We make sample-introduction equipment for elemental-analysis laboratories and sell it through dealers.
We need a benchtop autosampler with sample racks and a companion dilutor, so that samples are diluted and calibration standards made unattended.

1. It holds four bought 21-place racks (105 x 246 x 64 mm) of 50 mL tubes, 29 mm across and 115 mm tall, and at least eight standards vials, 29 x 100 mm.
2. The probe reaches within 5 mm of the inside bottom of every vessel, and stays within 3 mm of its axis on the way down. It is rinsed between vessels.
3. A tenfold dilution of about 10 mL, from first move to arrival at the rinse, takes no more than 20 s. The 1 mL portion is right to 1%.
4. The diluent side works up to 3 bar and the measured-sample side up to 14 bar. A blocked probe must not burst anything.
5. A probe that strikes a closed cap presses with no more than 3 N, and the machine notices.
6. Open vessels give off strong acid vapour. No bare metal and no lubricant may be above them.
7. Everything except bottles and power supplies fits a bench space 950 wide, 650 deep and 750 mm high. Together the units weigh no more than 22 kg empty, and one person can carry each.
8. Users change syringes, valves and probe without opening a housing. Dealers turn the sampler over for service; whatever carries the probe over the racks must then take 40 N at its outer end.
9. It runs on external 24 V supplies, 140 W in all, and is controlled by nine-pin serial port or USB.
10. We expect 1,000 a year, unchanged for five years. This is an upper-middle-priced instrument: accuracy sells it, but cost counts.

**Design reasoning**

**What the probe has to cover**

Four racks side by side, a row of standards behind them and a rinse well at the row's left end give a field about 413 mm wide and 256 deep. I place ten standards at 41 mm pitch. The stroke must bring the tip from above the 154 mm tube tops down to a tube floor 40 mm above the bench. I settle on travels of 424, 300 and 155 mm. The tip then stops 1 mm above a tube's floor and 4 mm above a vial's.

A swinging arm would need only one bearing at the rear. From a pivot behind the middle it must be 390 mm long to reach the front corners. Turned 70 degrees to the rear corners, it would stick out 366 mm from the middle, well past a 580 mm base and right up to the dilutor. A portal with rails down both sides is stiffer, but puts two more guides in the vapour. So I take a cantilevered arm that slides along a closed head at the rear, with only the arm, the probe lift and its cable and tube over the vessels.

**Holding a long arm with little hardware**

The arm is a 22 mm square aluminium tube with 2 mm walls and an 8 mm slot along its top for the drive. The service load of 40 N acts 336 mm from the slot's inner end, so 13.4 N m over the slotted section (8,990 mm⁴, 12.1 mm to the edge) gives 18 MPa. Carbon composite would resist acid better, but I want all four faces milled to size for a close sliding block, which would cut its fibres. Hard anodising protects the aluminium, but acid below about pH 4 dissolves it. So unless it outlasts a test in acid vapour, arm and mast need a fluoropolymer coat before release.

The carriage slides on one 16 mm stainless shaft in dry polymer bushes. A second shaft would have to be exactly parallel. Instead, an acetal shoe embraces a 16 x 12 mm rail, 91 mm below the shaft. It bears at front and rear only, with 2.5 mm free above and below. Under 40 N the shoe carries 40 x 381 / 91 = 167 N. Taking shaft and rail as simple 494 mm beams, that bends them with about 53 and 40 MPa.

Two 10 mm aluminium end plates tie everything to a 2 mm steel floor. The moulded base supports this frame and the tray. The floor stands on two front pads and two rear screws, 72 mm apart. A sixth of a turn on an M5 nut moves the arm's tip by 0.13 x 381 / 72 = 0.7 mm, so a dealer can level it from behind.

**Three motors, none above the samples**

X and Y use NEMA 17 steppers and dry, coated screws of 25.4 mm lead. At 1.5 A each motor gives 0.37 N m, so 2π x 0.37 x 0.7 / 0.0254 = 64 N at standstill. I count on 24 N at 330 mm/s for X and 20 N at 411 mm/s for Y. The X group of about 1.2 kg needs roughly 10 N for friction and acceleration, and Y needs less. The X motor sits beside its screw on a 1:1 belt. In line, plates and motor would take 554 mm, and the cover has 544 inside.

For the lift, a motor on the mast would add 280 g at the arm's end, and wiring in the vapour. I put it on the rear panel, where it turns a rotor with a push-pull cable at 32 mm radius. The stroke takes 155 / 32 rad, or 278 degrees. Lifting with 7 N asks 0.22 N m of a motor that has 0.37. The lifted parts weigh under 1 N; the rest is for drag in the sleeve.

The cable also solves the crash. Its sleeve ends in a pivoted guide block held home with 37 N mm. At 40 mm from the pivot, about 0.9 N turns it and its flag leaves an optical switch. I estimate that the bare cable bows at 1.7 N at full dip. A closed cap stops the probe after about 40 mm, where so short a cable bears over ten times that. So the controller lets the probe down into vessels at no more than 100 mm/s. The block yields 2.8 mm and its flag leaves the beam after about 1, so 1.8 are left to stop in: 100² / (2 x 1.8) = 2,800 mm/s², which asks 0.5 N for 0.17 kg of rotor and lifted parts.

The acetal block has 0.1 mm play on the arm and the slider 0.08 on the mast. At full dip these leave the tip about 1.4 mm off to either side; play in the X bushes adds 0.3 at full reach.

**Measuring 1 mL and 9 mL**

One 50 mL syringe could do both. But its 32.6 mm bore displaces 835 mm³ per millimetre, so 0.02 mm of lost motion is 17 µL, or 1.7% of the small portion. A second syringe of 4.6 mm bore makes that 0.3 µL. Each has its own drive and plug valve, and the valves never join the two barrels.

At 3 bar the large piston needs 250 N. With 0.26 N m at 90 rpm, a Tr10 x 2 screw at 34% efficiency gives 278 N. Less about 30 for the seal, that is just 3 bar, where it stalls. From rest, 0.37 N m would make it 4.4 bar, so below 90 rpm, starting or stopping, the controller holds the current to 1.5 x 0.26 / 0.37 = 1.05 A. The small drive is limited to 0.25 A: about 30 N, less 7 for the seal, on 16.6 mm² is 14 bar. The syringes stand outside the front and the screws 46 mm behind them. Two ball bushes 36 mm apart take that moment, at stall 278 x 46 / 36 = 355 N each, against a rating of 410.

**Making a thousand a year**

Over 5,000 units, moulds pay for base, head cover and dilutor case in ABS, and for tray and rinse station in PP. The cover in folded steel would have seams and painted edges facing the acid. Mouldings are drafted, with rounded inside corners. Chassis parts are laser-cut and folded steel with bend reliefs, powder-coated. The bearing plates are aluminium with their seats bored in one set-up. Small sliding parts are milled acetal, which runs dry. Screws, motors, pumps, valves, syringes, racks and bearings are bought.

**Wires and hoses**

Only the Y motor and two switches travel, so one cable chain inside the head serves them. Other leads are fixed. The power lamp sits on the splash shield and the dilutor's keys on its front plate, so cover and case come off without unplugging a wire. The sample tube is the probe's own liner, with no joint over the vessels. The rinse well drains by gravity, so the waste bottle must stand lower.

**Building and service**

The left plate goes on the floor, then the carriage with its arm, shaft and screw; the right plate closes them in. Rail, base, rear panel, shield and cover follow. The probe lift slides onto the arm last, with two thumbscrews. In the dilutor, sole, rods and drives are closed by deck and front plate, then valve motors, chassis and case are added. Each valve plugs onto its drive from the front with two screws, and each syringe has a thread and a thumbscrew.

**Against the brief**

1. Vessels: met, 84 tubes and ten vials.
2. Depth: met at 4 mm or less while the racks lie centred. Centring: missed at worst. The probe strays by about 1.7 mm, but the tray can lie 1.3 mm off on its pegs, and a rack 0.3 mm sideways in its seats. These are 13.6 mm wide for the rack's 13 mm pegs; at 18 mm they would allow 2.5. A tube has 0.8 mm to each side in its rack, over a height of 34 mm, so it can lean until its mouth, 53 mm further up, is 0.8 + 53 x 1.6 / 34 = 3.3 mm off; a vial leans about as far in its pocket. So the racks need inserts that hold the tubes upright, and the vials' pockets and the tray's pegs must fit closer: 3 - 1.7 - 0.3 leaves 1 mm for all of them together, and whether mouldings hold that has to be worked out. A rinse well is provided.
3. Time: met by calculation, about 14 s of moves, 16 to the farthest tube. The slow dip is in that: at 100 mm/s, 94 mm into the vial and 140 into the tube take 2.4 s, where full speed would take 0.8. The 1% is to be tested.
4. Pressure: drives sized for 3 and 14 bar; stall and sealing are to be tested. The large drive has nothing to spare at 3 bar, so its current must be set from the stall pressure measured. That nothing bursts isn't shown yet: at stall the glass barrels bear under 3 MPa and the probe's tube about 5, where glass breaks above 20 and FEP yields at about 12, but the pressure ratings of valves and fittings must still be had from their makers.
5. Crash force: on a closed cap, estimated at about 1 N from the guide block and under 1 N of weight, provided the switch stops the probe in time; to be tested.
6. Lubricant: met, everything over the vessels runs dry. Bare metal: none as drawn, but whether the anodising on arm and mast lasts stays open. Exposed screws there are PVDF, and the Y screw is coated to its tip. In steel, the collar on the cable's end, the ends of the mast's two cross pins and the nut's lock screw inside the block would be bare, so collar and pins are PEEK and the lock screw is PVDF. The collar is glued on: a stalled motor pulls 0.37 / 0.032 = 12 N on 30 mm² of glue, or 0.4 MPa. Its grip on the cable and the lock screw's on the nut are to be tested. The head's open slot also admits vapour, so corrosion life is to be tested.
7. Space: met at 828 mm wide of 950 and about 576 deep of 650 with the sample tube behind. The cable arch rises to about 610 mm at the left and an estimated 660 near the middle, of 750. Mass: met, 19.5 kg of 22 for both, in two portable units that each weigh less than that.
8. Exchange: met, syringes and valves from the front, the probe by two clamp nuts and its tube's fitting. The 40 N: arm, shaft and rail hold by calculation, at about 53 MPa or less, where their metals yield above 200; the steel floor beside the levelling screws is to be tested.
9. Supply: met, 24 V x (3.3 + 2.5) A = 139 W of 140. The sampler has serial and USB, the dilutor serial only.
10. Cost: not costed; parts, moulds and assembly must be priced at 1,000 a year before release. Whether the bought parts stay on sale for five years is still to be asked of their makers.

X and Y have no encoders. A stalled motor is noticed only through its driver's flags and the home switches.

I have yet to put the racks' inserts and the closer pockets and tray pegs into the model that follows, and they hold up its release.

design.py (build123d, millimetres) builds the pieces and their assembly, and ends with product, the parts list, where each made piece names the folder of its shop programs. Its other words: bodies: what moves as one, the first standing still; joins: how the copies of a body hold; joints: a tree, each at 0 in the pose drawn; stops: copies that meet at the end of a range; couples: gears, screws, belts and cables; springs: their two ends; cables: drawn only; order: each copy with the way it comes from, and how far; show: about six seconds of the product at work; yearly: how many are made in a year; spec: the ratings, loads, sizes and flows of such a product; drives: what moves each axis; tools: tool points with their payload. Part 1 of 5:

FILE: design.py
"""Four-rack Cartesian autosampler with a dual-syringe dilutor."""

import functools
import math

from build123d import *


UP, DOWN, RIGHT, LEFT, BACK, FRONT = (0, 0, 1), (0, 0, -1), (1, 0, 0), (-1, 0, 0), (0, 1, 0), (0, -1, 0)
STANDING = (Align.CENTER, Align.CENTER, Align.MIN)
HANGING = (Align.CENTER, Align.CENTER, Align.MAX)
PITCH = {3: 0.5, 4: 0.7, 5: 0.8, 6: 1, 10: 1, 12: 1, 14: 1}  # ISO coarse; M10 to M14 fine
CLEAR = {3: 3.4, 4: 4.5, 5: 5.5, 6: 6.6}
CLINCH = {3: (4.2, 6.3, 1.5), 4: (5.4, 7.9, 2)}  # shank, body, height
MOTOR_SIDE, MOTOR_L, MOTOR_PITCH, MOTOR_PILOT, MOTOR_SHAFT, MOTOR_SHAFT_L = 42.3, 40, 31, 22, 5, 24  # NEMA 17
BELT_PITCH, BELT_TEETH, BELT_W, PULLEY_L, PULLEY_HUB, BELT_MID = 2, 79, 6, 16, 7, 11.5  # GT2
PULLEY_TEETH, BELT_HOLE = 20, 4  # wide screw holes let a motor slide to tighten its belt
FOOT_H, FOOT_SEAT = 8, 2.2
TIGHT, LEAD_IN, PIN_D = 0.02, 0.4, 2.5  # interference of dowel pins, chamfer of seats, diameter of all pins
PLASTIC_TIGHT, K5 = 0.08, 0.006  # interference in plastics, and of a journal in its bearing
STANDOFF_H, BOARD_T = 8, 1.6
FORK_MID, FORK_H = 10.5, 11  # upright optical switch: from its screw to its slot, height
JAW_REACH, JAW_H = 12.5, 8  # flat optical switch: from its screw to its mouth, height
FLAG_L, FLAG_W, FLAG_T = 33, 9, 1  # from its screw to its tip
NEST_DEPTH, NEST_PLAY = 1, 0.15  # every switch and flag lies in a groove, which keeps it from turning about its screw
FORK_NEST, JAW_NEST, FLAG_NEST = (-3.5, FORK_MID + 6.5, 6.4), (-10, JAW_REACH, 7), (0, 24, FLAG_W)  # both ends from the screw, width of what lies in it
CLIP_D, CLIP_W, CLIP_T, CLIP_REACH, CLIP_LEGS = 5, 10, 1.2, 10.5, 2.6  # P-clip: bore, band, from its leads to its screw, height under the screw
CLIP_MID = CLIP_T + CLIP_D / 2
INSIDE_R, ROOT_R = 2, 1.5  # inside corners of the ABS mouldings, half their wall: base and cover; the dilutor's case and bosses
SHUT_OFF, SILL_END = 3, 0.5  # the openings under cover and case widen rearward at this angle, between sills that end so wide

# Base
BASE_W, BASE_FRONT, BASE_REAR, BASE_LOW, BASE_TOP, BASE_R, BASE_WALL = 580, -385, 135, 3, 28, 22, 4
PEDESTAL_W, PEDESTAL_FRONT, PEDESTAL_REAR, PEDESTAL_TOP, PEDESTAL_R = 540, 3, 124, 69, 19
BASE_MID = (BASE_FRONT + BASE_REAR) / 2
RIB_X, RIB_Y, RIB_T = range(-210, 211, 70), (-320, -255, -190, BASE_MID, -70, -26), 2.6
BASE_FEET = [(s * x, y) for s in (-1, 1) for x, y in ((260, -370), (277, -160), (277, 113))]
BOTTOM_SCREWS, BOTTOM_T = [(x, y) for x in (-277, 277) for y in (-12, 86)], 1.5
PAD_Y, PAD_D, PAD_T, PAD_SLEEVE_D, WASHER_T = 32, 16, 4, 7, 1
LEVEL_Y, LEVEL_IN, LEVEL_HOLE, THIN_NUT = 104, 15, 6, (8, 2.5)  # levelling screws, inside the end plates; ISO 4035 M5
INSERT_D, INSERT_L, INSERT_FLANGE, INSERT_BOSS = 7.1, 7, (9, 1), 13
SPANNER_W, SPANNER_TOP = 30, 82  # notches in the rear panel, too low for a finger
PASSAGE, PASSAGE_D, COLLAR_D, GASKET_D, GASKET_T = (-110, 70), 16, 22, 40, 9
PEG_X, PEG_Y, PEG_KEY, PEG_D, PEG_H, PEG_ROOM = 250, (-342, -36), 12, 14, 8, 16
PEGS = [(-PEG_X, PEG_Y[0]), (PEG_X, PEG_Y[0]), (PEG_X, PEG_Y[1]), (PEG_KEY - PEG_X, PEG_Y[1])]  # the rear left one is set in, so the tray seats one way only
TAB_W, TAB_L, TAB_H, SIDE_TAB_Y = 28, 14, 2, -37
BASE_EDGE, BOSS_D, GATE_POCKET_D, GATE_POCKET_DEPTH = 3.5, 8.5, 12, 1  # the pocket lies under the tray's gate

# Head
COVER_W, COVER_D, COVER_LOW, COVER_TOP, COVER_R, COVER_EDGE, COVER_WALL, COVER_DRAFT = 551, 125, 69.5, 278.5, 28, 19, 3.5, 0.7
ARM_Z, SLOT_W, SLOT_H, SLOT_R = 202, 494, 30, 5
LAMP_X, LAMP_Z, LAMP_D, LENS_D, LENS_SEAT = 259, 225, 5, 7, 1.5
LIP_D, LIP_T, LAND_W, COVER_SCREWS = 22, 3, 14, [(x, 14) for x in (-215, -90, 60, 215)]
SHEET, FLOOR_LOW, FLOOR_W, FLOOR_FRONT, PANEL_Y = 2, 75, 530, 7, 121
FLOOR_TOP, PANEL_OUT = FLOOR_LOW + SHEET, PANEL_Y + SHEET
FLANGE_X, FLANGE_TOP, FLANGE_SCREWS = (-215, 25), 98, [(-200, 90), (-100, 90)]
PANEL_W, PANEL_TOP, PANEL_RETURN, PANEL_LOW_R = 542, 273, 20, 6
PLATE_T, PLATE_FRONT, PLATE_TOP = 10, 12, 260
PLATE_FLOOR_Y, PLATE_PANEL_Z, PLATE_SHIELD_Z = (50, LEVEL_Y), (110, 240), (183, 224)
PLATE_WINDOW, CHAIN_NOTCH, LAMP_CLIP_AT = (66, 108, 172, 226), (22, 168), (45, 203)
SHIELD_T, SHIELD_LOW, SHIELD_TOP, SHIELD_SLOT, SHIELD_FLANGE = 1, 174, 233, (-14, 15.5), 7
VENTS_AT, VENT_COUNT, VENT_PITCH, VENT_L, VENT_W, EDGE_BREAK = (-165, 232), 12, 10, 30, 4, 0.3  # cut edges that a hand meets are broken by so much
SWITCH_AT, INLET_AT, AUX_AT, PUMP_AT, GROMMET_AT = (180, 160), (148, 160), (115, 135), (-165, 138), (-98, 164)
AUX_W, AUX_H, AUX_PITCH, AUX_T, PUMP_PITCH, PUMP_PLATE, GROMMET_HOLE = 76, 28, 64, 1, 58, 3, 10
MAIN_W, MAIN_D, MAIN_AT = 150, 86, (118, 77.5)
MAIN_HOLES = [(x, y) for x in (-70, 70) for y in (-38, 24)]
DE9_PITCH, DE9_SETBACK = 25, 9.12  # fixing holes of a DE-9 socket (IEC 60807-3), and their distance from the board's edge
MAIN_SERIAL, MAIN_USB = (-42, -4), 32  # along the board's rear edge
MAIN_PLUGS = {"pump": (-56, -37), "chain": (-32, -37), "z motor": (3, -37), "z home": (16, -37), "crash": (28, -37), "lamp": (39, -37), "x motor": (54, -37), "power": (62, 0)}

# X axis
ARM_X, ARM_X_MIN, X_TRAVEL = -197, -230, 424
X_Y, SHAFT_Z, SCREW_Z, SHAFT_D, SHAFT_SEAT = 40, 243, 155, 16, 5
X_SCREW_D, X_LEAD, JOURNAL_D = 12.7, 25.4, 8
X_BEARING, WAVE_WASHER = (8, 22, 7), (17.8, 21.6, 0.3, 1.2)  # 608, and its wave washer: bore, outside, sheet, working height
CARRIAGE_X, CARRIAGE_FRONT, CARRIAGE_REAR, CARRIAGE_TOP, CARRIAGE_STEP, CARRIAGE_LOW, LUG_X = (-22, 46), 26, 54, 55, -22, -69, 10
BUSH_D, BUSH_L, BUSH_FLANGE = 18, 17, 1
X_NUT_D, X_NUT_BORE, X_NUT_FLANGE, X_NUT_PITCH = 20, 21, 5, 30  # the nut finds its own place on the screw
LEFT_FACE = ARM_X_MIN + CARRIAGE_X[0] - BUSH_FLANGE
RIGHT_FACE = ARM_X_MIN + X_TRAVEL + CARRIAGE_X[1] + BUSH_FLANGE
RAIL_W, RAIL_T, RAIL_Y, RAIL_Z, RAIL_PITCH = 16, 12, 65, 152, 8
SHOE_L, SHOE_REAR, SHOE_Z, SHOE_PLAY, SHOE_WINDOW, SHOE_SCREW_Z, SHOE_COUNTERBORE, SHOE_SUNK = 16, 78, (-71, -24), 0.2, 17, (-64.5, -31), 7.5, 7  # on the carriage
X_BELT_SLOPE = 35  # from the screw down to the motor
X_SWITCH_AT, Y_SWITCH_AT, SHELF_SCREWS = (-17, 30), (27.5, 5), [(-15, -27), (3, -27)]  # on the carriage
SOCKET_DEPTH, SOCKET_TIGHT, SOCKET_R, ARM_PIN_Y, ARM_PIN_L, RELIEF_D = 24, 0.03, 4.1, 38, 14, 6
Y_MOTOR_SCREWS = [(-MOTOR_PITCH / 2, MOTOR_PITCH / 2), (MOTOR_PITCH / 2, -MOTOR_PITCH / 2)]
SHELF_T, SHELF_LOW, SHELF_TOP, CHAIN_Y, CHAIN_H, CHAIN_L, CHAIN_PITCH = 1.5, -38, -21, 14, 16, 28, 18
CHAIN_MOVING_X, CHAIN_FIXED_X, CLIP_X = -6, -60, 25

# Y axis
ARM_SIDE, ARM_WALL, ARM_R, ARM_TIP, ARM_SLOT, ARM_CAP_T, ARM_PLUG = 22, 2, 2.5, -349, 8, 3, 11
ARM_SKIM, ARM_CAP_SIDE = 0.5, 21.8  # what is milled off each face of the tube; the block passes over the cap
ARM_FRONT, ARM_ROOT = ARM_TIP + ARM_CAP_T, CARRIAGE_FRONT + SOCKET_DEPTH
Y_TRAVEL, BLOCK_Y, BLOCK_W, BLOCK_L, BLOCK_LOW, BLOCK_TOP, BLOCK_CHAMFER, CAP_CHAMFER = 300, -22, 35, 40, -17, 22, 1.5, 1
BLOCK_TOP_R, BLOCK_LOW_R, BLOCK_PLAY, KEYWAY_LOW = 6, 5, 0.1, -14
Y_SCREW_D, Y_LEAD, Y_TIP_D, Y_HUB_D, Y_SET_Y = 6.35, 25.4, 4, 12, 38
Y_SHOULDER_GAP = 1.2  # the screw's tip floats endwise in the arm's cap, and the motor takes the thrust
CARRIER_FRONT, CARRIER_REAR, CARRIER_SIDE, PLUG_SIDE, FIN_W, FIN_TOP, NUT_THREAD_L = -13, 17, 17.6, 17.7, 7.7, 15, 15
THUMB_Y, NUT_LOCK_Y, CAP_SCREW_Y = (-7.5, 7.5), 13, ARM_FRONT + 4
MAST_X, MAST_Y, MAST_W, MAST_D, MAST_R, MAST_PLAY, MAST_L, MAST_SEAT = 25, 7, 10, 8, 2.5, 0.08, 218, 19.5  # from the block's middle
LUG_W, LUG_L, LUG_LOW, LUG_TOP = 18, 16, -6, 25.5
LUG_PIN_Z, CAP_PIN_Z = 15, 5  # cross pins at both ends of the mast
Y_FLAG_AT = (Y_SWITCH_AT[0], 10)

# Z axis
Z_TRAVEL, SLIDER_Z, SLIDER_W, SLIDER_FRONT, SLIDER_REAR, SLIDER_H, TOP_GAP = 155, 383, 14, -19, 12, 31, 2
SLEEVE_D, Z_CABLE_D, TUBING_D, LINK_D = 3.2, 1.6, 2, 3
PROBE_Y, PROBE_D, PROBE_L, PROBE_TIP_Z, CABLE_Y, CABLE_BORE = -14, 3.2, 260, 196, 8.5, 2
SHRINK_D, SHRINK_ON, SHRINK_OVER = 3.8, 7, 5  # sleeve at the probe's top: on the probe, and on its tube
CLAMP_Z, CLAMP_D, CLAMP_L, CLAMP_THREAD, CLAMP_NUT_D, CLAMP_NUT_L, CLAMP_NUT_THREAD = (9, 22.5), 6, 9, 7, 10.5, 11, 7.5
WINDOW_Z, WINDOW_FLOOR = (18, 24), 6.5
CAP_H, CAP_FRONT, CAP_REAR, CAP_SEAT, SLEEVE_THREAD = 17, -7, 15, 10, 12
ROTOR_AT, Z_LEAN, ROTOR_R, ROTOR_LOW, ROTOR_TOP, HUB_D, HUB_TOP, CABLE_Z = (-22, 140), 20, 32, 4, 16, 16, 22, 8
ROTOR_FLAG_R, ROTOR_CLAMP_R, ROTOR_CLAMP_ANGLE, HOME_ANGLE = 13.5, 25, 120, -20
GRIP_D, GRIP_H, GRIP_Z = 16, 8, 8.3  # the clamp seats with the cable squeezed from 1.6 to 1.3
STATOR_R, STATOR_BORE, STATOR_T, STATOR_SCREW_R, STATOR_ANGLES = 43, 33.4, 12, 38, (20, 110, 200, 290)
HOME_SWITCH_R, CRASH_SWITCH_AT, CRASH_FLAG_Y = 52, (-1.5, 56), 59
GUIDE_X, GUIDE_Y, GUIDE_LEG, CRASH_FLAG_X = (-80, -25), (52, 78), (-58, 21), -42  # the guide block's arm, and the inner corner of its leg's end
GUIDE_PIN_X, GUIDE_PIVOT_Y, GUIDE_STOP_Y, GUIDE_PIN_D, GUIDE_SWING = -72, 62, 42, 7, 4
SPRING_Y, SPRING_Z, SPRING_D, SPRING_WIRE, SPRING_COILS, SPRING_L, SPRING_FREE, SPRING_SEAT = 28, 6, 6, 0.4, 11, 16, 24, 4

# Tray, racks and vessels
TRAY_W, TRAY_FRONT, TRAY_REAR, TRAY_TOP, TRAY_FLOOR, TRAY_R, TRAY_WALL, NOTCH_W = 540, -362, -14, 50, 36, 20, 2.5, 474
ROW_Y, ROW_TOP, VIAL_X, POCKET_D = -35, 83, [-154 + 41 * k for k in range(10)], 31
RINSE_X, RINSE_LOW, RINSE_TOP, RINSE_SIDE, POST_SIDE, SPILL_LOW, SPILL_TOP, SPILL_OUT = -198, 40, 178, 21, 15, 140, 163, 17
POST_TOP, SOCKET_TOP, FEED_Z, WEIR_Z, DRAIN_Y = 52, 53, 60, 159, -19.5  # the well is 103 deep; a full tube wets 96 of the probe
FEED_BOSS, DRAIN_BOSS, BOSS_OUT, BOSS_THREAD = 10, 15, 5, 9
FEED_BARB, DRAIN_BARB, BARB_STUD, BARB_HEX = (5, 8, 3, 2, 10), (10, 12, 7, 5.5, 14), 7, 3  # thread, across flats, the hose's bore, own bore, length under the hose
HOSE_D, DRAIN_D, HOSE_PAST, HOSE_CLIP_W, HOSE_CLIP_T, HOSE_SQUEEZE = 5, 10, 1, 4, 1, 0.2
RACK_X, RACK_Y, RACK_W, RACK_L, RACK_H, RACK_PEG_Y, LOCATOR_H = [-159 + 110 * k for k in range(4)], -189, 105, 246, 64, 100, 1
LEDGE_Y, LEDGE_W, LEDGE_OVER = RACK_Y - 110, 8, 62  # the bar under the racks' front ends, and how far it runs past the outer racks' middles
TUBE_PITCH, TUBE_GRID, TUBE_D, TUBE_L, VIAL_L, TUBE_FILL, VIAL_FILL, DIP, RACK_FLOOR = (33.5, 34), (3, 7), 29, 115, 100, 90, 86, 20, 2
DIMPLES, GUSSET_Y, GUTTER_X = [(x, y) for x in (-190, -65, 65, 190) for y in (-338, -180)], (-300, -225, -150, -75), 246

# Dilutor, from the middle of its front bottom edge
DILUTOR_AT, DILUTOR_TURN = (-434, -125, 0), 11
CASE_W, CASE_D, CASE_LOW, CASE_TOP, CASE_WALL, CASE_DRAFT, CASE_EDGE = 142, 178, 3, 265, 3, 0.5, 3
HANDLE_W, HANDLE_FRONT, HANDLE_TOP, CROWN_W, CROWN_FRONT = 88, 152, 277, 126, 8
GRIP_LIP_T, GRIP_LIP_H, GRIP_LIP_GAP, FINGER_LOW = 5, 7, 0.2, 245
FASCIA_W, FASCIA_LOW, FASCIA_TOP, FASCIA_T = 123, 19, 243, 1
SYRINGE_X, SYRINGE_Y, VALVE_Z, VALVE_BASE_D, VALVE_D, VALVE_FACE, VALVE_TURN = (-30.5, 30.5), -22, 222, 39, 30, -35, 90
VALVE_SIDE, VALVE_TOP, VALVE_NECK, VALVE_DIMPLE = 14, 12.5, 16, 5  # flats of the nose from its axis, where it begins, dimple in the inlet valve's face
STROKE, PLUNGER_ARM_Z, PLUNGER_ARM_T, PLUNGER_ARM_W, ARM_SLOT_W, ARM_SLOT_Z = 60, 88, 10, 7.5, 8.5, (23, 104)
KEY_Z, KEY_SIDE, KEY_R, STATUS_Z, STATUS_LENS, SIDE_SCREW_AT = (49, 72, 95), 17, 3.5, (112, 124), (12, 4.5), (52, 194)
KEY_BODY, STATUS_BODY, KEY_L, SNAP_PLAY = (14, 14), (10, 6), 14, 0.3  # behind the spine's face
BARREL_LOW, BARREL_TOP, BIG_SYRINGE, SMALL_SYRINGE = 117, 196, (38, 32.6, 12), (9, 4.6, 4)  # outside, bore, rod
BACK_OFF, OVERRUN, HOME_EARLY = 0.5, 3, 2  # piston to cap at zero, lifter's room past each end of the stroke, beam under the vane's top at zero
PAN_LOW, PAN_W, PAN_FRONT, PAN_NARROW, PAN_REAR, PAN_TOP = FOOT_H, 132, 6, 70, 176, 260
PAN_FLANGE, PAN_FLANGE_LOW, TIE_X, TIE_L = 12, 40, (-52, 52), 60  # flanges of the rear wall, and its ties to the deck
PAN_FEET, CASE_SCREWS = [(x, y) for y in (31, 158) for x in (-51, 51)], [(-45, 17), (45, 17)]
SPINE_W, SPINE_FRONT, SPINE_T, SPINE_TOP = 128, 6, 6, 250
SPINE_REAR, SOLE_LOW = SPINE_FRONT + SPINE_T, PAN_LOW + SHEET
LIFTER_W, LIFTER_H, LIFTER_Y, TOWER_FRONT, TOWER_H, LIFTER_BLEND = 26, 29, (14, 60), 34, 66, 3.1
VANE_OUT, VANE_T, VANE_H, VANE_MOUTH = 21.5, 2, 25, 15.5  # the lifter's home vanes, and the switch's mouth from its middle
SOLE_TOP, SOLE_REAR, DECK_LOW, DECK_REAR = PLUNGER_ARM_Z - STROKE - OVERRUN, 60, PLUNGER_ARM_Z + TOWER_H + OVERRUN, PAN_REAR - SHEET - TIE_L
SPINE_SCREW_X, ROD_Y, ROD_D, ROD_SEAT, LEAD_Y, LEAD_D, PLUNGER_LEAD = (-56, 56), 47, 12, 6, 24, 10, 2
LEAD_BEARING, ROD_BUSH_D, ROD_BUSH_L, LEAD_NUT_D = (6, 19, 6), 21, 30, 14  # 626, linear ball bush 12 x 21 x 30
BRIDGE_Y, BRIDGE_T, BRIDGE_W, BRIDGE_Z, BRIDGE_REAR = 42, 1.5, 133.4, (186, 250), 66
GEARBOX_D, GEARBOX_L, GEAR_MOTOR_L, GEAR_PILOT, GEAR_SCREW_R, GEAR_SHAFT_L, GEAR_FLAT_L = 36, 28, 62, 22, 14, 20, 15  # NEMA 17 with a one-stage planetary box, as sold
BRIDGE_POSTS, VALVE_SCREW_R, INDEX_R = [(x, z) for x in (-54, 54) for z in (208, 244)], 10.5, 19
INDEX_LOW, INDEX_TOP, INDEX_PIN_Y, INDEX_SET_Y = 14.5, 36, 19.5, 31
TONGUE_OFF, INDEX_PIN_OFF = 0.7, 0.5  # both off centre, so that plug and dog go in one way only
VALVE_PILOT, VALVE_PILOT_L, DOG_D, DOG_L, DOG_GAP, TONGUE_T, TONGUE_L = 12, 4, 6.8, 8, 0.5, 2.5, 4
PUMP_BOARD_W, PUMP_BOARD_D, PUMP_BOARD_AT = 124, 104, (0, 121.5)
PUMP_BOARD_HOLES, PUMP_SERIAL, PAN_INLET_AT = [(x, y) for x in (-57, 57) for y in (-47, 20)], (-20,), (35, 62)
LAMP_PITCH = 10  # between the two status lamps' plugs
PUMP_PLUGS = {"plunger": (40.5, 14), "valve": (13.5, 14), "index": (27, 14), "home": (46, -46), "keys": (0, -46), "lamps": (0, -36), "power": (35, 25)}  # the first four left and right


# ---- Modelling helpers


def seat(point, way=UP, x=None):
    """A place whose z points that way."""
    return Plane(point, x_dir=x, z_dir=way).location


def front_plane(y):
    """A sketch plane in x and z at that depth; it extrudes toward the front."""
    return Plane.XZ.offset(-y)


def level(z):
    return Plane.XY.offset(z)


def polar(radius, angle):
    return radius * math.cos(math.radians(angle)), radius * math.sin(math.radians(angle))


def patch(x0, x1, y0, y1, radius=0, mode=Mode.ADD):
    """A rectangle of the open sketch, by its edges."""
    with Locations(((x0 + x1) / 2, (y0 + y1) / 2)):
        RectangleRounded(x1 - x0, y1 - y0, radius, mode=mode) if radius else Rectangle(x1 - x0, y1 - y0, mode=mode)


def discs(places, d, mode=Mode.ADD):
    with Locations(*places):
        Circle(d / 2, mode=mode)


def holes(places, d):
    discs(places, d, Mode.SUBTRACT)


def lathe(*profile, mode=Mode.ADD):
    """Revolves the (radius, z) outline about z, into the open part."""
    revolve(Face(Wire.make_polygon([(r, 0, z) for r, z in profile])), Axis.Z, mode=mode)


def bore(places, way, d, depth, lead=0, point=False):
    """Blind holes from faces that look that way, with a lead-in chamfer and a drill's point."""
    mouth = [(d / 2 + lead, 0), (d / 2, -lead)] if lead else [(d / 2, 0)]
    cutter = Solid.revolve(Face(Wire.make_polygon([(r, 0, z) for r, z in [(0, 0), *mouth, (d / 2, -depth), (0, -depth - 0.3 * d * point)]])), 360, Axis.Z)
    add([seat(p, way) * cutter for p in places], mode=Mode.SUBTRACT)


def tap(rows):
    """Tapped holes (place, the way its face looks, size, thread length), each drilled two pitches deeper."""
    for place, way, size, length in rows:
        bore([place], way, size, length)
        bore([place], way, size - PITCH[size], length + 2 * PITCH[size], point=True)


def nests(seats, size):
    """The grooves of switches or flags. Each seat lies on its groove's floor, at the screw."""
    start, end, width = size
    with BuildSketch(*[Plane(place) for place in seats]) as grooves:
        with Locations(((start + end) / 2, 0)):
            SlotCenterToCenter(end - start, width + NEST_PLAY)
    extrude(grooves.sketch, amount=NEST_DEPTH, mode=Mode.SUBTRACT)


def flat_at(builder, z):
    """The largest level face at that height."""
    return builder.faces().filter_by(Plane.XY).filter_by_position(Axis.Z, z - 0.01, z + 0.01).sort_by(SortBy.AREA)[-1]


def rims_at(builder, z, d):
    """The circles of about that diameter at that height."""
    return [e for e in builder.edges().filter_by_position(Axis.Z, z - 0.01, z + 0.01) if e.is_closed and abs(e.length / math.pi - d) < 0.2]


def knurl(d, low, high, count):
    with BuildSketch(level(low)) as flutes:
        with PolarLocations(d / 2 + 0.15, count):
            Circle(0.45)
    extrude(flutes.sketch, amount=high - low, mode=Mode.SUBTRACT)


BELT_RUN, PULLEY_R = (BELT_TEETH - PULLEY_TEETH) * BELT_PITCH / 2, PULLEY_TEETH * BELT_PITCH / (2 * math.pi)  # centres of two equal pulleys, and their pitch radius
X_MOTOR_Y, X_MOTOR_Z = (a + b for a, b in zip((X_Y, SCREW_Z), polar(BELT_RUN, -X_BELT_SLOPE)))
PLUNGER_MOTOR_Y = LEAD_Y + BELT_RUN
MOTOR_CORNERS = [(a * MOTOR_PITCH / 2, b * MOTOR_PITCH / 2) for a in (-1, 1) for b in (-1, 1)]
PLATE_X = (LEFT_FACE - PLATE_T / 2, RIGHT_FACE + PLATE_T / 2)
PAD_SCREWS = [(x, PAD_Y) for x in PLATE_X]  # the head's front stands on pads, screwed through base and floor into the end plates
# Its rear is clamped between two nuts on each of two upright screws. A spanner turns them from behind while the unit stands; a sixth of a turn is 0.7 at the arm's tip
LEVEL_SCREWS = [(LEFT_FACE + LEVEL_IN, LEVEL_Y), (RIGHT_FACE - LEVEL_IN, LEVEL_Y)]
Z_FRAME = seat((ROTOR_AT[0], PANEL_OUT, ROTOR_AT[1]), BACK, (-math.cos(math.radians(Z_LEAN)), 0, math.sin(math.radians(Z_LEAN))))
STATOR_SCREWS = [polar(STATOR_SCREW_R, a) for a in STATOR_ANGLES]
GUIDE_PINS = [(GUIDE_PIN_X, GUIDE_PIVOT_Y), (GUIDE_PIN_X, GUIDE_STOP_Y)]
PUMP_SCREWS = [(PUMP_AT[0] + a * PUMP_PITCH / 2, PUMP_AT[1] + b * PUMP_PITCH / 2) for a in (-1, 1) for b in (-1, 1)]
AUX_SCREWS = [(AUX_AT[0] + s * AUX_PITCH / 2, AUX_AT[1]) for s in (-1, 1)]
MAIN_POSTS = [(MAIN_AT[0] + x, MAIN_AT[1] + y) for x, y in MAIN_HOLES]
PUMP_BOARD_POSTS = [(PUMP_BOARD_AT[0] + x, PUMP_BOARD_AT[1] + y) for x, y in PUMP_BOARD_HOLES]
CHAIN_SCREWS = (-CHAIN_PITCH / 2, CHAIN_PITCH / 2)


def on_panel(places):
    """Places of the Z unit as x and z on the rear panel."""
    return [((p := (Z_FRAME * Pos(*place)).position).X, p.Z) for place in places]


# ---- Base, tray and cover


@functools.cache
def base_body(inset):
    """The base with its pedestal as a solid, set in from the outside."""
    with BuildPart() as body:
        with BuildSketch(level(BASE_LOW)):
            patch(inset - BASE_W / 2, BASE_W / 2 - inset, BASE_FRONT + inset, BASE_REAR - inset, BASE_R - inset)
        extrude(amount=BASE_TOP - BASE_LOW - inset, taper=2)
        fillet(body.edges().group_by(Axis.Z)[-1], BASE_EDGE - inset / 2)
        with BuildSketch(level(BASE_TOP - BASE_WALL)):
            patch(inset - PEDESTAL_W / 2, PEDESTAL_W / 2 - inset, PEDESTAL_FRONT + inset, PEDESTAL_REAR - inset, PEDESTAL_R - inset)
        extrude(amount=PEDESTAL_TOP - BASE_TOP + BASE_WALL - inset, taper=1)
        fillet(flat_at(body, BASE_TOP - inset).inner_wires()[0].edges(), INSIDE_R + inset)
        fillet(body.edges().group_by(Axis.Z)[-1], max(BASE_EDGE - inset / 2, INSIDE_R))
    return body.part


def make_base():
    ceiling, roof = BASE_TOP - BASE_WALL, PEDESTAL_TOP - BASE_WALL
    with BuildPart() as base:
        add(base_body(0))
        with BuildSketch(level(BASE_TOP - 1)):  # latch pads at the front and sides
            patch(-TAB_W / 2, TAB_W / 2, BASE_FRONT + 5, BASE_FRONT + 5 + TAB_L, 2)
            for x in (5 - BASE_W / 2, BASE_W / 2 - 5 - 11):
                patch(x, x + 11, SIDE_TAB_Y - TAB_W / 2, SIDE_TAB_Y + TAB_W / 2, 2)
        extrude(amount=1 + TAB_H, taper=5)
        with BuildSketch(level(BASE_TOP)):  # pegs that locate the tray
            discs(PEGS, PEG_D)
        extrude(amount=PEG_H, taper=3)
        fillet(rims_at(base, BASE_TOP, PEG_D), ROOT_R)
        with BuildSketch(level(PEDESTAL_TOP - 1)):  # pads under the head
            discs(PAD_SCREWS, PAD_D)
        extrude(amount=FLOOR_LOW - PEDESTAL_TOP + 1, taper=1)
        with BuildSketch(level(PEDESTAL_TOP)):  # collar that centres the gasket
            discs([PASSAGE], COLLAR_D)
        extrude(amount=2.5, taper=3)
        add(base_body(BASE_WALL), mode=Mode.SUBTRACT)
        with BuildSketch(level(ceiling)):
            discs(PEGS, PEG_D - 6)
        extrude(amount=PEG_H + 1, taper=3, mode=Mode.SUBTRACT)
        with BuildSketch(level(roof - INSIDE_R)):
            discs(PAD_SCREWS, 11)
        extrude(amount=FLOOR_LOW - PAD_T - roof + INSIDE_R, taper=1.5, mode=Mode.SUBTRACT)
        under = Plane((0, 0, ceiling + 1), x_dir=RIGHT, z_dir=DOWN)  # its y runs toward the front
        for x in RIB_X:  # ribs
            with BuildSketch(under):
                patch(x - RIB_T / 2, x + RIB_T / 2, -RIB_Y[-1], -BASE_FRONT - 2.5)
            extrude(amount=18, taper=0.7)
            with BuildSketch(under.offset(ceiling - roof)):
                patch(x + 25 - RIB_T / 2, x + 25 + RIB_T / 2, 2.5 - PEDESTAL_REAR, -2.5 - PEDESTAL_FRONT)
            extrude(amount=18, taper=0.7)
        for y in RIB_Y:
            with BuildSketch(under):
                patch(2.5 - BASE_W / 2, BASE_W / 2 - 2.5, -y - RIB_T / 2, -y + RIB_T / 2)
            extrude(amount=17, taper=0.7)
        with BuildSketch(under):  # bosses of the feet and the bottom plate
            discs([(x, -y) for x, y in BASE_FEET + BOTTOM_SCREWS], BOSS_D)
        extrude(amount=ceiling + 1 - FOOT_H, taper=1)
        fillet(rims_at(base, ceiling, BOSS_D), ROOT_R)
        with BuildSketch(under.offset(ceiling + 1 - roof)):  # bosses of the levelling screws' inserts
            discs([(x, -y) for x, y in LEVEL_SCREWS], INSERT_BOSS)
        extrude(amount=INSERT_L - BASE_WALL, taper=3)
        with BuildSketch(under):  # the sprue stays as a post
            discs([(0, -BASE_MID)], 8)
        extrude(amount=ceiling + 1 - BASE_LOW, taper=1.5)
        with BuildSketch(level(FOOT_H)):
            discs(BASE_FEET + BOTTOM_SCREWS, 2.3)
        extrude(amount=14, taper=0.5, mode=Mode.SUBTRACT)
        bore([(x, y, BASE_TOP) for x, y in BASE_FEET if y < TRAY_FRONT], UP, 4, 1.5)
        bore([(0, RACK_Y, BASE_TOP)], UP, GATE_POCKET_D, GATE_POCKET_DEPTH, GATE_POCKET_DEPTH / 2)
        bore([(*p, FLOOR_LOW) for p in PAD_SCREWS], UP, PAD_SLEEVE_D + 0.2, PAD_T)
        bore([(*p, PEDESTAL_TOP) for p in LEVEL_SCREWS], UP, INSERT_D - PLASTIC_TIGHT, INSERT_L)
        bore([(*p, PEDESTAL_TOP) for p in COVER_SCREWS], UP, 8, BASE_WALL)
        bore([(*PASSAGE, FLOOR_LOW)], UP, PASSAGE_D, FLOOR_LOW - roof)
    return base.part


def make_bottom_plate():
    with BuildPart() as plate:
        with BuildSketch() as outline:
            patch(-284, 284, RIB_Y[-1] + 3, 98)
            patch(-262, 262, 98, BASE_REAR - 6)
            fillet(outline.vertices(), 4)
            holes(BOTTOM_SCREWS, CLEAR[3])
            holes(COVER_SCREWS, 8)  # ways for the driver
            holes(PAD_SCREWS, 12)
        extrude(amount=BOTTOM_T)
    return plate.part


def make_gasket():  # foam, squeezed by a third
    with BuildPart() as gasket:
        with BuildSketch():
            Circle(GASKET_D / 2)
            Circle(COLLAR_D / 2, mode=Mode.SUBTRACT)
        extrude(amount=GASKET_T)
    return gasket.part


def standards_row(inset, grow):
    """The plan of the scalloped ridge, set in from its outside; grow is the draft's share."""
    rim = POCKET_D / 2 + TRAY_WALL + 1 - inset + grow
    with BuildSketch() as plan:
        patch(VIAL_X[0], VIAL_X[-1], ROW_Y - 13 + inset - grow, ROW_Y + 13)
        discs([(x, ROW_Y) for x in VIAL_X], 2 * rim)
        fillet([v for v in plan.vertices() if v.Y < ROW_Y - 5 and VIAL_X[0] < v.X < VIAL_X[-1]], 8 + inset - grow)
        patch(-TRAY_W, TRAY_W, ROW_Y + 12 - inset + grow, 0, mode=Mode.SUBTRACT)
    return plan.sketch


def make_tray():
    under, rise = TRAY_FLOOR - TRAY_WALL, ROW_TOP - TRAY_FLOOR
    lean = rise * math.tan(math.radians(0.8))
    with BuildPart() as ridge:
        loft([level(TRAY_FLOOR) * standards_row(0, lean), level(ROW_TOP) * standards_row(0, 0)], ruled=True)
        with Locations(*[(x, ROW_Y, TRAY_FLOOR) for x in VIAL_X]):
            Cone(POCKET_D / 2 - lean, POCKET_D / 2, rise, align=STANDING, mode=Mode.SUBTRACT)
    with BuildPart() as hollows:  # the lands between the places are cored from below
        with BuildSketch(level(under)):
            patch(VIAL_X[0], VIAL_X[-1], ROW_Y - 11.5, ROW_Y + 10)
        extrude(amount=rise, taper=0.8)
        with Locations(*[(x, ROW_Y, under) for x in VIAL_X]):
            Cone(POCKET_D / 2 + TRAY_WALL - lean, POCKET_D / 2 + TRAY_WALL, rise, align=STANDING, mode=Mode.SUBTRACT)
    with BuildPart() as tray:
        with BuildSketch(level(BASE_TOP)):
            patch(-TRAY_W / 2, TRAY_W / 2, TRAY_FRONT, TRAY_REAR, TRAY_R)
        extrude(amount=TRAY_TOP - BASE_TOP, taper=1)
        with BuildSketch(Plane((0, 0, TRAY_TOP), x_dir=RIGHT, z_dir=DOWN)):
            patch(TRAY_WALL - TRAY_W / 2, TRAY_W / 2 - TRAY_WALL, TRAY_WALL - TRAY_REAR, -TRAY_WALL - TRAY_FRONT, TRAY_R - TRAY_WALL)
        extrude(amount=TRAY_TOP - TRAY_FLOOR, taper=2, mode=Mode.SUBTRACT)
        add(ridge.part)
        with BuildSketch(level(TRAY_FLOOR)):  # post of the rinse station
            with Locations((RINSE_X, ROW_Y)):
                RectangleRounded(POST_SIDE, POST_SIDE, 3)
        extrude(amount=POST_TOP - TRAY_FLOOR, taper=0.6)
        with BuildSketch(level(TRAY_FLOOR)):  # caps over the base's pegs
            discs(PEGS, PEG_ROOM + 2 * TRAY_WALL)
        extrude(amount=TRAY_WALL + 1, taper=3)
        with BuildSketch(level(TRAY_FLOOR)):  # rack locators and gutter beads
            with Locations(*[(x, RACK_Y + s * RACK_PEG_Y) for x in RACK_X for s in (-1, 1)]):
                RectangleRounded(36, 28, 2)
            with Locations((-GUTTER_X, RACK_Y), (GUTTER_X, RACK_Y)):
                Rectangle(2, RACK_L + 20)
        extrude(amount=LOCATOR_H, taper=5)
        with BuildSketch(level(TRAY_FLOOR)):  # it carries each rack across its whole width
            patch(RACK_X[0] - LEDGE_OVER, RACK_X[-1] + LEDGE_OVER, LEDGE_Y - LEDGE_W / 2, LEDGE_Y + LEDGE_W / 2, 2)
        extrude(amount=LOCATOR_H, taper=5)
        for side in (-1, 1):  # gussets inside the rim
            for y in GUSSET_Y:
                with BuildSketch(level(TRAY_FLOOR)):
                    with Locations((side * (TRAY_W / 2 - 7), y)):
                        Rectangle(11, 2)
                with BuildSketch(level(TRAY_TOP - 4)):
                    with Locations((side * (TRAY_W / 2 - 2.5), y)):
                        Rectangle(2, 1.4)
                loft()
        with BuildSketch(level(BASE_TOP)):  # the skirt, and its notch at the front
            patch(TRAY_WALL - TRAY_W / 2, TRAY_W / 2 - TRAY_WALL, TRAY_FRONT + TRAY_WALL, TRAY_REAR - TRAY_WALL, TRAY_R - TRAY_WALL)
        extrude(amount=under - BASE_TOP, taper=2, mode=Mode.SUBTRACT)
        add(tray_notch(), mode=Mode.SUBTRACT)
        add(hollows.part, mode=Mode.SUBTRACT)
        with BuildSketch(level(under)):
            with Locations((RINSE_X, ROW_Y)):
                RectangleRounded(POST_SIDE - 2 * TRAY_WALL, POST_SIDE - 2 * TRAY_WALL, 1.5)
        extrude(amount=POST_TOP - TRAY_FLOOR, taper=0.6, mode=Mode.SUBTRACT)
        with BuildSketch(level(under)):
            discs(PEGS, PEG_ROOM)
        extrude(amount=TRAY_WALL + 1, taper=3, mode=Mode.SUBTRACT)
        with Locations(*[(x, y, BASE_TOP) for x, y in DIMPLES]):  # feet
            Cone(5, 9, under - BASE_TOP, align=STANDING)
        with Locations(*[(x, y, BASE_TOP + TRAY_WALL) for x, y in DIMPLES]):
            Cone(3.5, 7.5, under - BASE_TOP, align=STANDING, mode=Mode.SUBTRACT)
        with Locations((0, RACK_Y, BASE_TOP)):  # the sprue stays as a post, whose vestige hangs in the base's pocket
            Cone(2.8, 3.2, under - BASE_TOP, align=STANDING)
        with BuildSketch(level(TRAY_FLOOR + LOCATOR_H)):  # bow-tie seats of the racks' pegs
            with Locations(*[(x, RACK_Y + s * RACK_PEG_Y) for x in RACK_X for s in (-1, 1)]):
                Polygon((-6.8, -6.5), (-2, -4), (2, -4), (6.8, -6.5), (6.8, 6.5), (2, 4), (-2, 4), (-6.8, 6.5))  # 0.3 round a peg
        extrude(amount=-1.8, mode=Mode.SUBTRACT)
    return tray.part


def tray_notch():
    with BuildPart() as notch:
        with BuildSketch(level(BASE_TOP)):
            patch(-NOTCH_W / 2, NOTCH_W / 2, TRAY_FRONT - 40, TRAY_FRONT + 8)
        extrude(amount=TRAY_FLOOR - TRAY_WALL - BASE_TOP, taper=10)
    return notch.part


RINSE_TAPS = [((-RINSE_SIDE / 2 - BOSS_OUT, 0, FEED_Z), LEFT, FEED_BARB[0], BOSS_THREAD), ((0, DRAIN_Y, SPILL_LOW - BOSS_OUT), DOWN, DRAIN_BARB[0], BOSS_THREAD)]


def cored_way(port, length):
    """The tapered hole that is moulded for a tapped port, from its mouth in."""
    place, way, size, _ = port
    r = (size - PITCH[size]) / 2 - 0.1
    return seat(place, way) * Pos(0, 0, -length) * Solid.make_cone(r - 0.01 * length, r, length)


def rinse_moulding():
    top, rim, floor = (Plane((0, 0, z), x_dir=RIGHT, z_dir=DOWN) for z in (RINSE_TOP, SPILL_TOP, SPILL_LOW))  # their y runs toward the front
    half, wall = RINSE_SIDE / 2, TRAY_WALL
    mouth = POST_SIDE - 2 * (RINSE_LOW - TRAY_FLOOR) * math.tan(math.radians(0.6)) - PLASTIC_TIGHT
    with BuildPart() as station:
        for plane, height in ((rim, SPILL_TOP - RINSE_LOW), (level(SPILL_TOP), RINSE_TOP - SPILL_TOP)):
            with BuildSketch(plane):
                RectangleRounded(RINSE_SIDE, RINSE_SIDE, 4)
            extrude(amount=height, taper=0.55)
        with BuildSketch(rim):
            patch(-half, half, 0, half + SPILL_OUT, 4)
        extrude(amount=SPILL_TOP - SPILL_LOW, taper=0.55)
        with BuildSketch(floor):  # bosses of the hose barbs
            discs([(0, -DRAIN_Y)], DRAIN_BOSS)
        extrude(amount=BOSS_OUT, taper=1)
        with Locations(seat(*RINSE_TAPS[0][:2])):
            Cone(FEED_BOSS / 2 + 0.2, FEED_BOSS / 2, BOSS_OUT + wall, align=HANGING)
        with BuildSketch(top):
            RectangleRounded(RINSE_SIDE - 2 * wall, RINSE_SIDE - 2 * wall, 2)
        extrude(amount=RINSE_TOP - SOCKET_TOP - wall, taper=0.55, mode=Mode.SUBTRACT)
        with BuildSketch(rim):
            patch(wall - half, half - wall, half, half + SPILL_OUT - wall, 2)
        extrude(amount=SPILL_TOP - SPILL_LOW - wall, taper=0.55, mode=Mode.SUBTRACT)
        with BuildSketch(top):  # weir
            patch(-5, 5, half - wall - 2, half + 2)
        extrude(amount=RINSE_TOP - WEIR_Z, taper=2, mode=Mode.SUBTRACT)
        with BuildSketch(level(RINSE_LOW)):  # deeper than the post, so that the taper always seats
            RectangleRounded(mouth, mouth, 2.7)
        extrude(amount=SOCKET_TOP - RINSE_LOW, taper=0.6, mode=Mode.SUBTRACT)
        add([cored_way(port, BOSS_THREAD) for port in RINSE_TAPS], mode=Mode.SUBTRACT)
    return station.part


def make_rinse_station():
    """A well on the tray's post, fed at its foot; it overflows by a weir into a pocket in front. A hose barb screws into each port.

    The pocket drains by gravity, 500 mL/min; rinse pump and large syringe together bring 230."""
    with BuildPart() as station:
        add(rinse_moulding())
        for place, way, size, length in RINSE_TAPS:
            bore([place], way, size, length)
    return station.part


@functools.cache
def cover_body(inset, low):
    """The cover as a solid, set in from the outside, down to the height low at its rear."""
    with BuildPart() as body:
        with BuildSketch() as outline:
            patch(inset - COVER_W / 2, COVER_W / 2 - inset, low, COVER_TOP - inset)
            fillet(outline.vertices().group_by(Axis.Y)[-1], COVER_R - inset)
        extrude(amount=COVER_D - inset, taper=COVER_DRAFT)
        fillet(body.faces().sort_by(Axis.Z)[-1].edges().sort_by(Axis.Y)[1:], COVER_EDGE - inset)
        if inset:
            fillet(body.faces().sort_by(Axis.Y)[0].edges().sort_by(Axis.Z)[1:], INSIDE_R)
    return front_plane(COVER_D) * body.part


def underside(inner_width, depth, low):
    """The open bottom of the cover or the case, behind its lip. It is a wedge, so that the mould's core meets the cavity on a slope all round."""
    half, reach = inner_width / 2 - SILL_END, LIP_D / 2 + (depth - LIP_D) * math.tan(math.radians(SHUT_OFF))
    with BuildPart() as opening:
        with BuildSketch(front_plane(depth)):
            patch(-half, half, low - reach, low + reach)
        extrude(amount=depth - LIP_D, taper=SHUT_OFF)
        fillet(opening.faces().sort_by(Axis.Y)[0].edges().filter_by(Axis.Z), INSIDE_R)
    return opening.part


COVER_SLOPE, COVER_SILL = math.tan(math.radians(COVER_DRAFT)), COVER_LOW + LIP_T  # the top of lip and sills, at the rear


def cover_underside():
    return underside(COVER_W - 2 * COVER_WALL, COVER_D, COVER_LOW)


def cover_moulding():
    with BuildPart() as cover:
        add(cover_body(0, COVER_LOW))
        add(cover_body(COVER_WALL, COVER_SILL), mode=Mode.SUBTRACT)
        add(cover_underside(), mode=Mode.SUBTRACT)
        with BuildSketch(front_plane(LIP_D)):  # lands that bear on the floor; between them the lip is thin, so that the front doesn't sink over it
            for x, _ in COVER_SCREWS:
                patch(x - LAND_W / 2, x + LAND_W / 2, COVER_SILL, FLOOR_LOW - (LIP_D - FLOOR_FRONT) * COVER_SLOPE)
        extrude(amount=LIP_D - COVER_WALL / 2, taper=-COVER_DRAFT)
        with BuildSketch(front_plane(0)):
            patch(-SLOT_W / 2, SLOT_W / 2, ARM_Z - SLOT_H / 2, ARM_Z + SLOT_H / 2, SLOT_R)
        extrude(amount=-COVER_WALL - 1, taper=2, mode=Mode.SUBTRACT)
        bore([(LAMP_X, 0, LAMP_Z)], FRONT, LENS_D + 0.1, LENS_SEAT)
        bore([(LAMP_X, 0, LAMP_Z)], FRONT, LAMP_D + 0.1, 2 * COVER_WALL)
    return cover.part


def make_cover():
    with BuildPart() as cover:
        add(cover_moulding())
        bore([(*p, COVER_LOW) for p in COVER_SCREWS], DOWN, CLEAR[3], 7)
    return cover.part


# ---- Chassis of the head


def elbow(corner, along, up, leg, rise, thickness):
    """A sheet's section at one square bend, into the open sketch: from its outer corner, leg one way and rise the other."""
    (a, b), t = corner, thickness
    with BuildSketch(mode=Mode.PRIVATE) as section:
        Polygon(*[(a + along * u, b + up * v) for u, v in ((0, 0), (leg, 0), (leg, t), (t, t), (t, rise), (0, rise))][::along * up], align=None)
        fillet(section.vertices().sort_by_distance((a, b, 0))[0], 2 * t)
        fillet(section.vertices().sort_by_distance((a + along * t, b + up * t, 0))[0], t)
    add(section.sketch_local)


CHAIN_ANCHORS, SUNK_D = [(CHAIN_FIXED_X + x, CHAIN_Y) for x in CHAIN_SCREWS], 6.72  # ISO 10642 M3


def make_chassis():
    with BuildPart() as chassis:
        with BuildSketch(level(FLOOR_LOW)) as floor:
            patch(-FLOOR_W / 2, FLOOR_W / 2, FLOOR_FRONT, PANEL_Y)
            fillet(floor.vertices().group_by(Axis.Y)[0], 12)
            patch(FLANGE_X[0] - 3, FLANGE_X[1] + 3, PANEL_Y - 7, PANEL_Y + 5, 1, Mode.SUBTRACT)  # bend relief
            holes([(x, y) for x in PLATE_X for y in PLATE_FLOOR_Y], CLEAR[4])
            holes(PAD_SCREWS, CLEAR[5])
            holes(LEVEL_SCREWS, LEVEL_HOLE)
            holes(COVER_SCREWS + MAIN_POSTS, CLINCH[3][0])
            holes([PASSAGE], PASSAGE_D)
        extrude(amount=SHEET)
        with BuildSketch(Plane.YZ.offset(FLANGE_X[0])):
            elbow((PANEL_Y, FLOOR_LOW), -1, 1, 8, FLANGE_TOP - FLOOR_LOW, SHEET)
        extrude(amount=FLANGE_X[1] - FLANGE_X[0])
        bore([(x, PANEL_Y, z) for x, z in FLANGE_SCREWS], BACK, CLINCH[4][0], SHEET)
        bore([(*p, FLOOR_LOW) for p in CHAIN_ANCHORS], DOWN, CLEAR[3], SHEET, (SUNK_D - CLEAR[3]) / 2)
    return chassis.part


def port_openings(centre, board_top, serial, usb=None, mode=Mode.SUBTRACT):
    """Cut-outs for a board's DE-9 and USB-B sockets, in the open sketch."""
    for x in serial:
        patch(centre + x - 16.5, centre + x + 16.5, board_top - 1, board_top + 13.5, 1, mode)
    if usb is not None:
        patch(centre + usb - 7.5, centre + usb + 7.5, board_top - 1, board_top + 12.5, 1, mode)

def make_rear_panel():
    straight = PANEL_W / 2 - COVER_R
    with BuildPart() as panel:
        with BuildSketch(front_plane(PANEL_OUT)) as outline:
            patch(-PANEL_W / 2, PANEL_W / 2, COVER_LOW + 1.5, PANEL_TOP)
            fillet(outline.vertices().group_by(Axis.Y)[-1], COVER_R - COVER_WALL)
            fillet(outline.vertices().group_by(Axis.Y)[0], PANEL_LOW_R)
            patch(-straight, straight, PANEL_TOP - 7, PANEL_TOP + 5, 1, Mode.SUBTRACT)  # bend relief
            holes([(x, z) for x in PLATE_X for z in PLATE_PANEL_Z] + FLANGE_SCREWS, CLEAR[4])
            for x, _ in LEVEL_SCREWS:
                patch(x - SPANNER_W / 2, x + SPANNER_W / 2, BASE_TOP, SPANNER_TOP, 2, Mode.SUBTRACT)
            holes([ROTOR_AT], MOTOR_PILOT + 0.2)
            holes(on_panel(Y_MOTOR_SCREWS), CLEAR[3])
            holes(on_panel(STATOR_SCREWS) + PUMP_SCREWS + AUX_SCREWS, CLINCH[3][0])
            holes(on_panel(GUIDE_PINS), CLINCH[4][0])
            holes([INLET_AT], 12.2)
            holes([GROMMET_AT], GROMMET_HOLE)
            with Locations((PUMP_AT[0], PUMP_AT[1] - 2.5)):
                RectangleRounded(45, 50, 3, mode=Mode.SUBTRACT)
            with Locations(SWITCH_AT):
                Rectangle(19.4, 13, mode=Mode.SUBTRACT)
            with Locations(AUX_AT):
                RectangleRounded(50, 16, 2, mode=Mode.SUBTRACT)
            port_openings(MAIN_AT[0], FLOOR_LOW + STANDOFF_H + BOARD_T, MAIN_SERIAL, MAIN_USB)
            with Locations(VENTS_AT):
                with GridLocations(VENT_PITCH, 0, VENT_COUNT, 1):
                    SlotOverall(VENT_L, VENT_W, rotation=90, mode=Mode.SUBTRACT)
        extrude(amount=SHEET)
        with BuildSketch(Plane.YZ.offset(3 - straight)):
            elbow((PANEL_OUT, PANEL_TOP), -1, -1, PANEL_RETURN, 8, SHEET)
        extrude(amount=2 * straight - 6)
    return panel.part


def make_aux_cover():
    with BuildPart() as cover:
        with BuildSketch():
            RectangleRounded(AUX_W, AUX_H, 3)
            holes([(s * AUX_PITCH / 2, 0) for s in (-1, 1)], CLEAR[3])
        extrude(amount=AUX_T)
    return cover.part


def plate_taps(side):
    """Tapped holes in the edges of an end plate, whose inner face is x = 0."""
    x = side * PLATE_T / 2
    below = [((x, y, FLOOR_TOP), DOWN, 4, 10) for y in PLATE_FLOOR_Y] + [((x, PAD_Y, FLOOR_TOP), DOWN, 5, 11)]
    return below + [((x, PANEL_Y, z), BACK, 4, 10) for z in PLATE_PANEL_Z] + [((x, PLATE_FRONT, z), FRONT, 3, 8) for z in PLATE_SHIELD_Z]


def plate_outline(side):
    """What the laser cuts of an end plate."""
    with BuildSketch() as outline:
        patch(PLATE_FRONT, PANEL_Y, FLOOR_TOP, PLATE_TOP)
        fillet(outline.vertices().group_by(Axis.Y)[-1].sort_by(Axis.X)[0], 20)
        patch(*PLATE_WINDOW, 8, Mode.SUBTRACT)
        holes([(X_Y, SCREW_Z)], X_BEARING[1] - 5)
        if side > 0:
            with Locations((X_MOTOR_Y, X_MOTOR_Z)):  # the motor slides to tighten the belt
                SlotCenterToCenter(2, MOTOR_PILOT + 0.4, rotation=-X_BELT_SLOPE, mode=Mode.SUBTRACT)
            patch(0, CHAIN_NOTCH[0], 0, CHAIN_NOTCH[1], 4, Mode.SUBTRACT)  # room for the chain's loop
        else:
            patch(*PLATE_WINDOW[:2], 100, 138, 8, Mode.SUBTRACT)
    return outline.sketch


X_PIN_AT = (0, CARRIAGE_REAR - NEST_DEPTH + FORK_H - 3.5, ARM_Z + X_SWITCH_AT[1] + FORK_MID)
X_MOTOR_SCREWS = [(X_MOTOR_Y + y, X_MOTOR_Z + z) for y, z in MOTOR_CORNERS]
RAIL_SCREWS = [(RAIL_Y + s * RAIL_PITCH / 2, RAIL_Z) for s in (-1, 1)]
LAMP_CLIP_TAP = ((PLATE_T, *LAMP_CLIP_AT), RIGHT, 4, PLATE_T)
X_SEAT_DEPTH = {-1: X_BEARING[2] + WAVE_WASHER[3], 1: X_BEARING[2]}  # H7; the left bearing slides against a wave washer


def end_plate(side):
    inward = (-side, 0, 0)
    with BuildPart() as plate:
        with BuildSketch(Plane.YZ):
            add(plate_outline(side))
        extrude(amount=side * PLATE_T)
        bore([(0, X_Y, SCREW_Z)], inward, X_BEARING[1], X_SEAT_DEPTH[side], LEAD_IN)
        bore([(0, X_Y, SHAFT_Z)], inward, SHAFT_D, SHAFT_SEAT, LEAD_IN)
        bore([(0, *p) for p in RAIL_SCREWS], inward, CLEAR[4], PLATE_T)
        if side > 0:
            bore([(0, X_Y, SHAFT_Z)], inward, CLEAR[6], PLATE_T)
            bore([(0, y, z) for y, z in X_MOTOR_SCREWS], inward, BELT_HOLE, PLATE_T)
            tap([LAMP_CLIP_TAP])
        else:
            bore([X_PIN_AT], inward, PIN_D - TIGHT, PLATE_T)
        tap(plate_taps(side))
    return plate.part


def make_left_plate():
    return end_plate(-1)


def make_right_plate():
    return end_plate(1)


SHIELD_SCREWS = [(x, z) for x in PLATE_X for z in PLATE_SHIELD_Z]


def make_splash_shield():
    """Steel like the floor, so that both grow alike; a flange stiffens each strip. It also carries the power lamp, so that the cover has no wires."""
    with BuildPart() as shield:
        with BuildSketch(Plane.YZ.offset(PLATE_X[0] - 1)):
            for z, up in ((SHIELD_LOW, 1), (SHIELD_TOP, -1)):
                elbow((PLATE_FRONT, z), -1, up, SHIELD_FLANGE, 4 * SHIELD_T, SHIELD_T)
        extrude(amount=PLATE_X[1] - PLATE_X[0] + 6)
        with BuildSketch(front_plane(PLATE_FRONT)):
            patch(PLATE_X[0] - 6, LAMP_X + 7, SHIELD_LOW + 2 * SHIELD_T, SHIELD_TOP - 2 * SHIELD_T, 3)
            patch(ARM_X_MIN - ARM_SIDE / 2 - 3, RIGHT_FACE - 5, ARM_Z + SHIELD_SLOT[0], ARM_Z + SHIELD_SLOT[1], 2, Mode.SUBTRACT)
            holes(SHIELD_SCREWS, CLEAR[3])
            holes([(LAMP_X, LAMP_Z)], LAMP_D + 0.1)
        extrude(amount=SHIELD_T)
    return shield.part


# ---- X axis

SHAFT_L, SHAFT_THREAD = RIGHT_FACE - LEFT_FACE + 2 * SHAFT_SEAT - 0.2, 14
ROD_L = DECK_LOW - SOLE_TOP + 2 * ROD_SEAT - 0.2


def guide_bar(d, under, length):
    """The outline of a ground bar, so much under size, from z = 0 down."""
    r = (d - under) / 2
    return (0, 0), (r - 0.5, 0), (r, -0.5), (r, 0.5 - length), (r - 0.5, -length), (0, -length)


SHAFT_OUTLINE, ROD_OUTLINE = guide_bar(SHAFT_D, 0.05, SHAFT_L), guide_bar(ROD_D, 0.01, ROD_L)


def make_guide_shaft():
    with BuildPart() as shaft:
        lathe(*SHAFT_OUTLINE)
        tap([((0, 0, 0), UP, 6, SHAFT_THREAD)])
    return shaft.part


RAIL_TAPS = [((x, *p), way, 4, 12) for x, way in ((LEFT_FACE, LEFT), (RIGHT_FACE, RIGHT)) for p in RAIL_SCREWS]


def make_stop_rail():
    """It ties the end plates, and the carriage's shoe runs on it: it takes the arm's moment both ways, 9 N of its weight and 170 N of 40 at its tip."""
    with BuildPart() as rail:
        with BuildSketch(Plane.YZ.offset(LEFT_FACE)):
            with Locations((RAIL_Y, RAIL_Z)):
                Rectangle(RAIL_W, RAIL_T)
        extrude(amount=RIGHT_FACE - LEFT_FACE)
        tap(RAIL_TAPS)
    return rail.part


SHOE_SCREWS = [(CARRIAGE_X[0] + SHOE_L / 2, z) for z in SHOE_SCREW_Z]


def make_shoe():
    """It embraces the rail at front and rear, and is free of it above and below."""
    with BuildPart() as shoe:
        with BuildSketch(Plane.YZ.offset(CARRIAGE_X[0])):
            patch(CARRIAGE_REAR, SHOE_REAR, *SHOE_Z, 1)
            with Locations((RAIL_Y, RAIL_Z - ARM_Z)):
                RectangleRounded(RAIL_W + SHOE_PLAY, SHOE_WINDOW, 2.5, mode=Mode.SUBTRACT)
        extrude(amount=SHOE_L)
        bore([(x, SHOE_REAR, z) for x, z in SHOE_SCREWS], BACK, CLEAR[4], SHOE_REAR - CARRIAGE_REAR)
        bore([(x, SHOE_REAR, z) for x, z in SHOE_SCREWS], BACK, SHOE_COUNTERBORE, SHOE_SUNK)
    return shoe.part


SHOE_TAPS, CLIP_TAP = [((x, CARRIAGE_REAR, z), BACK, 4, 10) for x, z in SHOE_SCREWS], ((CLIP_X + CLIP_REACH, X_Y, CARRIAGE_STEP), DOWN, 4, 9)
FORK_SEATS = [seat((X_SWITCH_AT[0], CARRIAGE_REAR - NEST_DEPTH, X_SWITCH_AT[1]), BACK, UP), seat((Y_SWITCH_AT[0], CARRIAGE_FRONT + NEST_DEPTH, Y_SWITCH_AT[1]), FRONT, DOWN)]
CARRIAGE_TAPS = [
    *[((x, CARRIAGE_FRONT, z), FRONT, 3, 7) for x, z in SHELF_SCREWS],
    (tuple(FORK_SEATS[1].position), FRONT, 3, 7), (tuple(FORK_SEATS[0].position), BACK, 3, 6),
    *[((LUG_X, X_Y, SCREW_Z - ARM_Z + s * X_NUT_PITCH / 2), RIGHT, 4, 9) for s in (-1, 1)],
    CLIP_TAP, *SHOE_TAPS,
]
SOCKET_SIDE, ARM_PIN = ARM_SIDE - SOCKET_TIGHT, ((CARRIAGE_X[0], ARM_PIN_Y, 0), LEFT)
SOCKET_CORNERS = [(a * (ARM_SIDE / 2 - ARM_SKIM), b * (SOCKET_SIDE / 2 - SOCKET_R)) for a in (-1, 1) for b in (-1, 1)]


def socket_section():
    """Its corners are relieved sideways, so that roof and floor bear over the arm's upright walls: 40 N at the tip press on them with 20 MPa."""
    with BuildSketch() as section:
        Rectangle(SOCKET_SIDE, SOCKET_SIDE - 2 * SOCKET_R)
        with GridLocations(0, SOCKET_SIDE - 2 * SOCKET_R, 1, 2):
            SlotCenterToCenter(ARM_SIDE - 2 * ARM_SKIM, 2 * SOCKET_R)
    return section.sketch
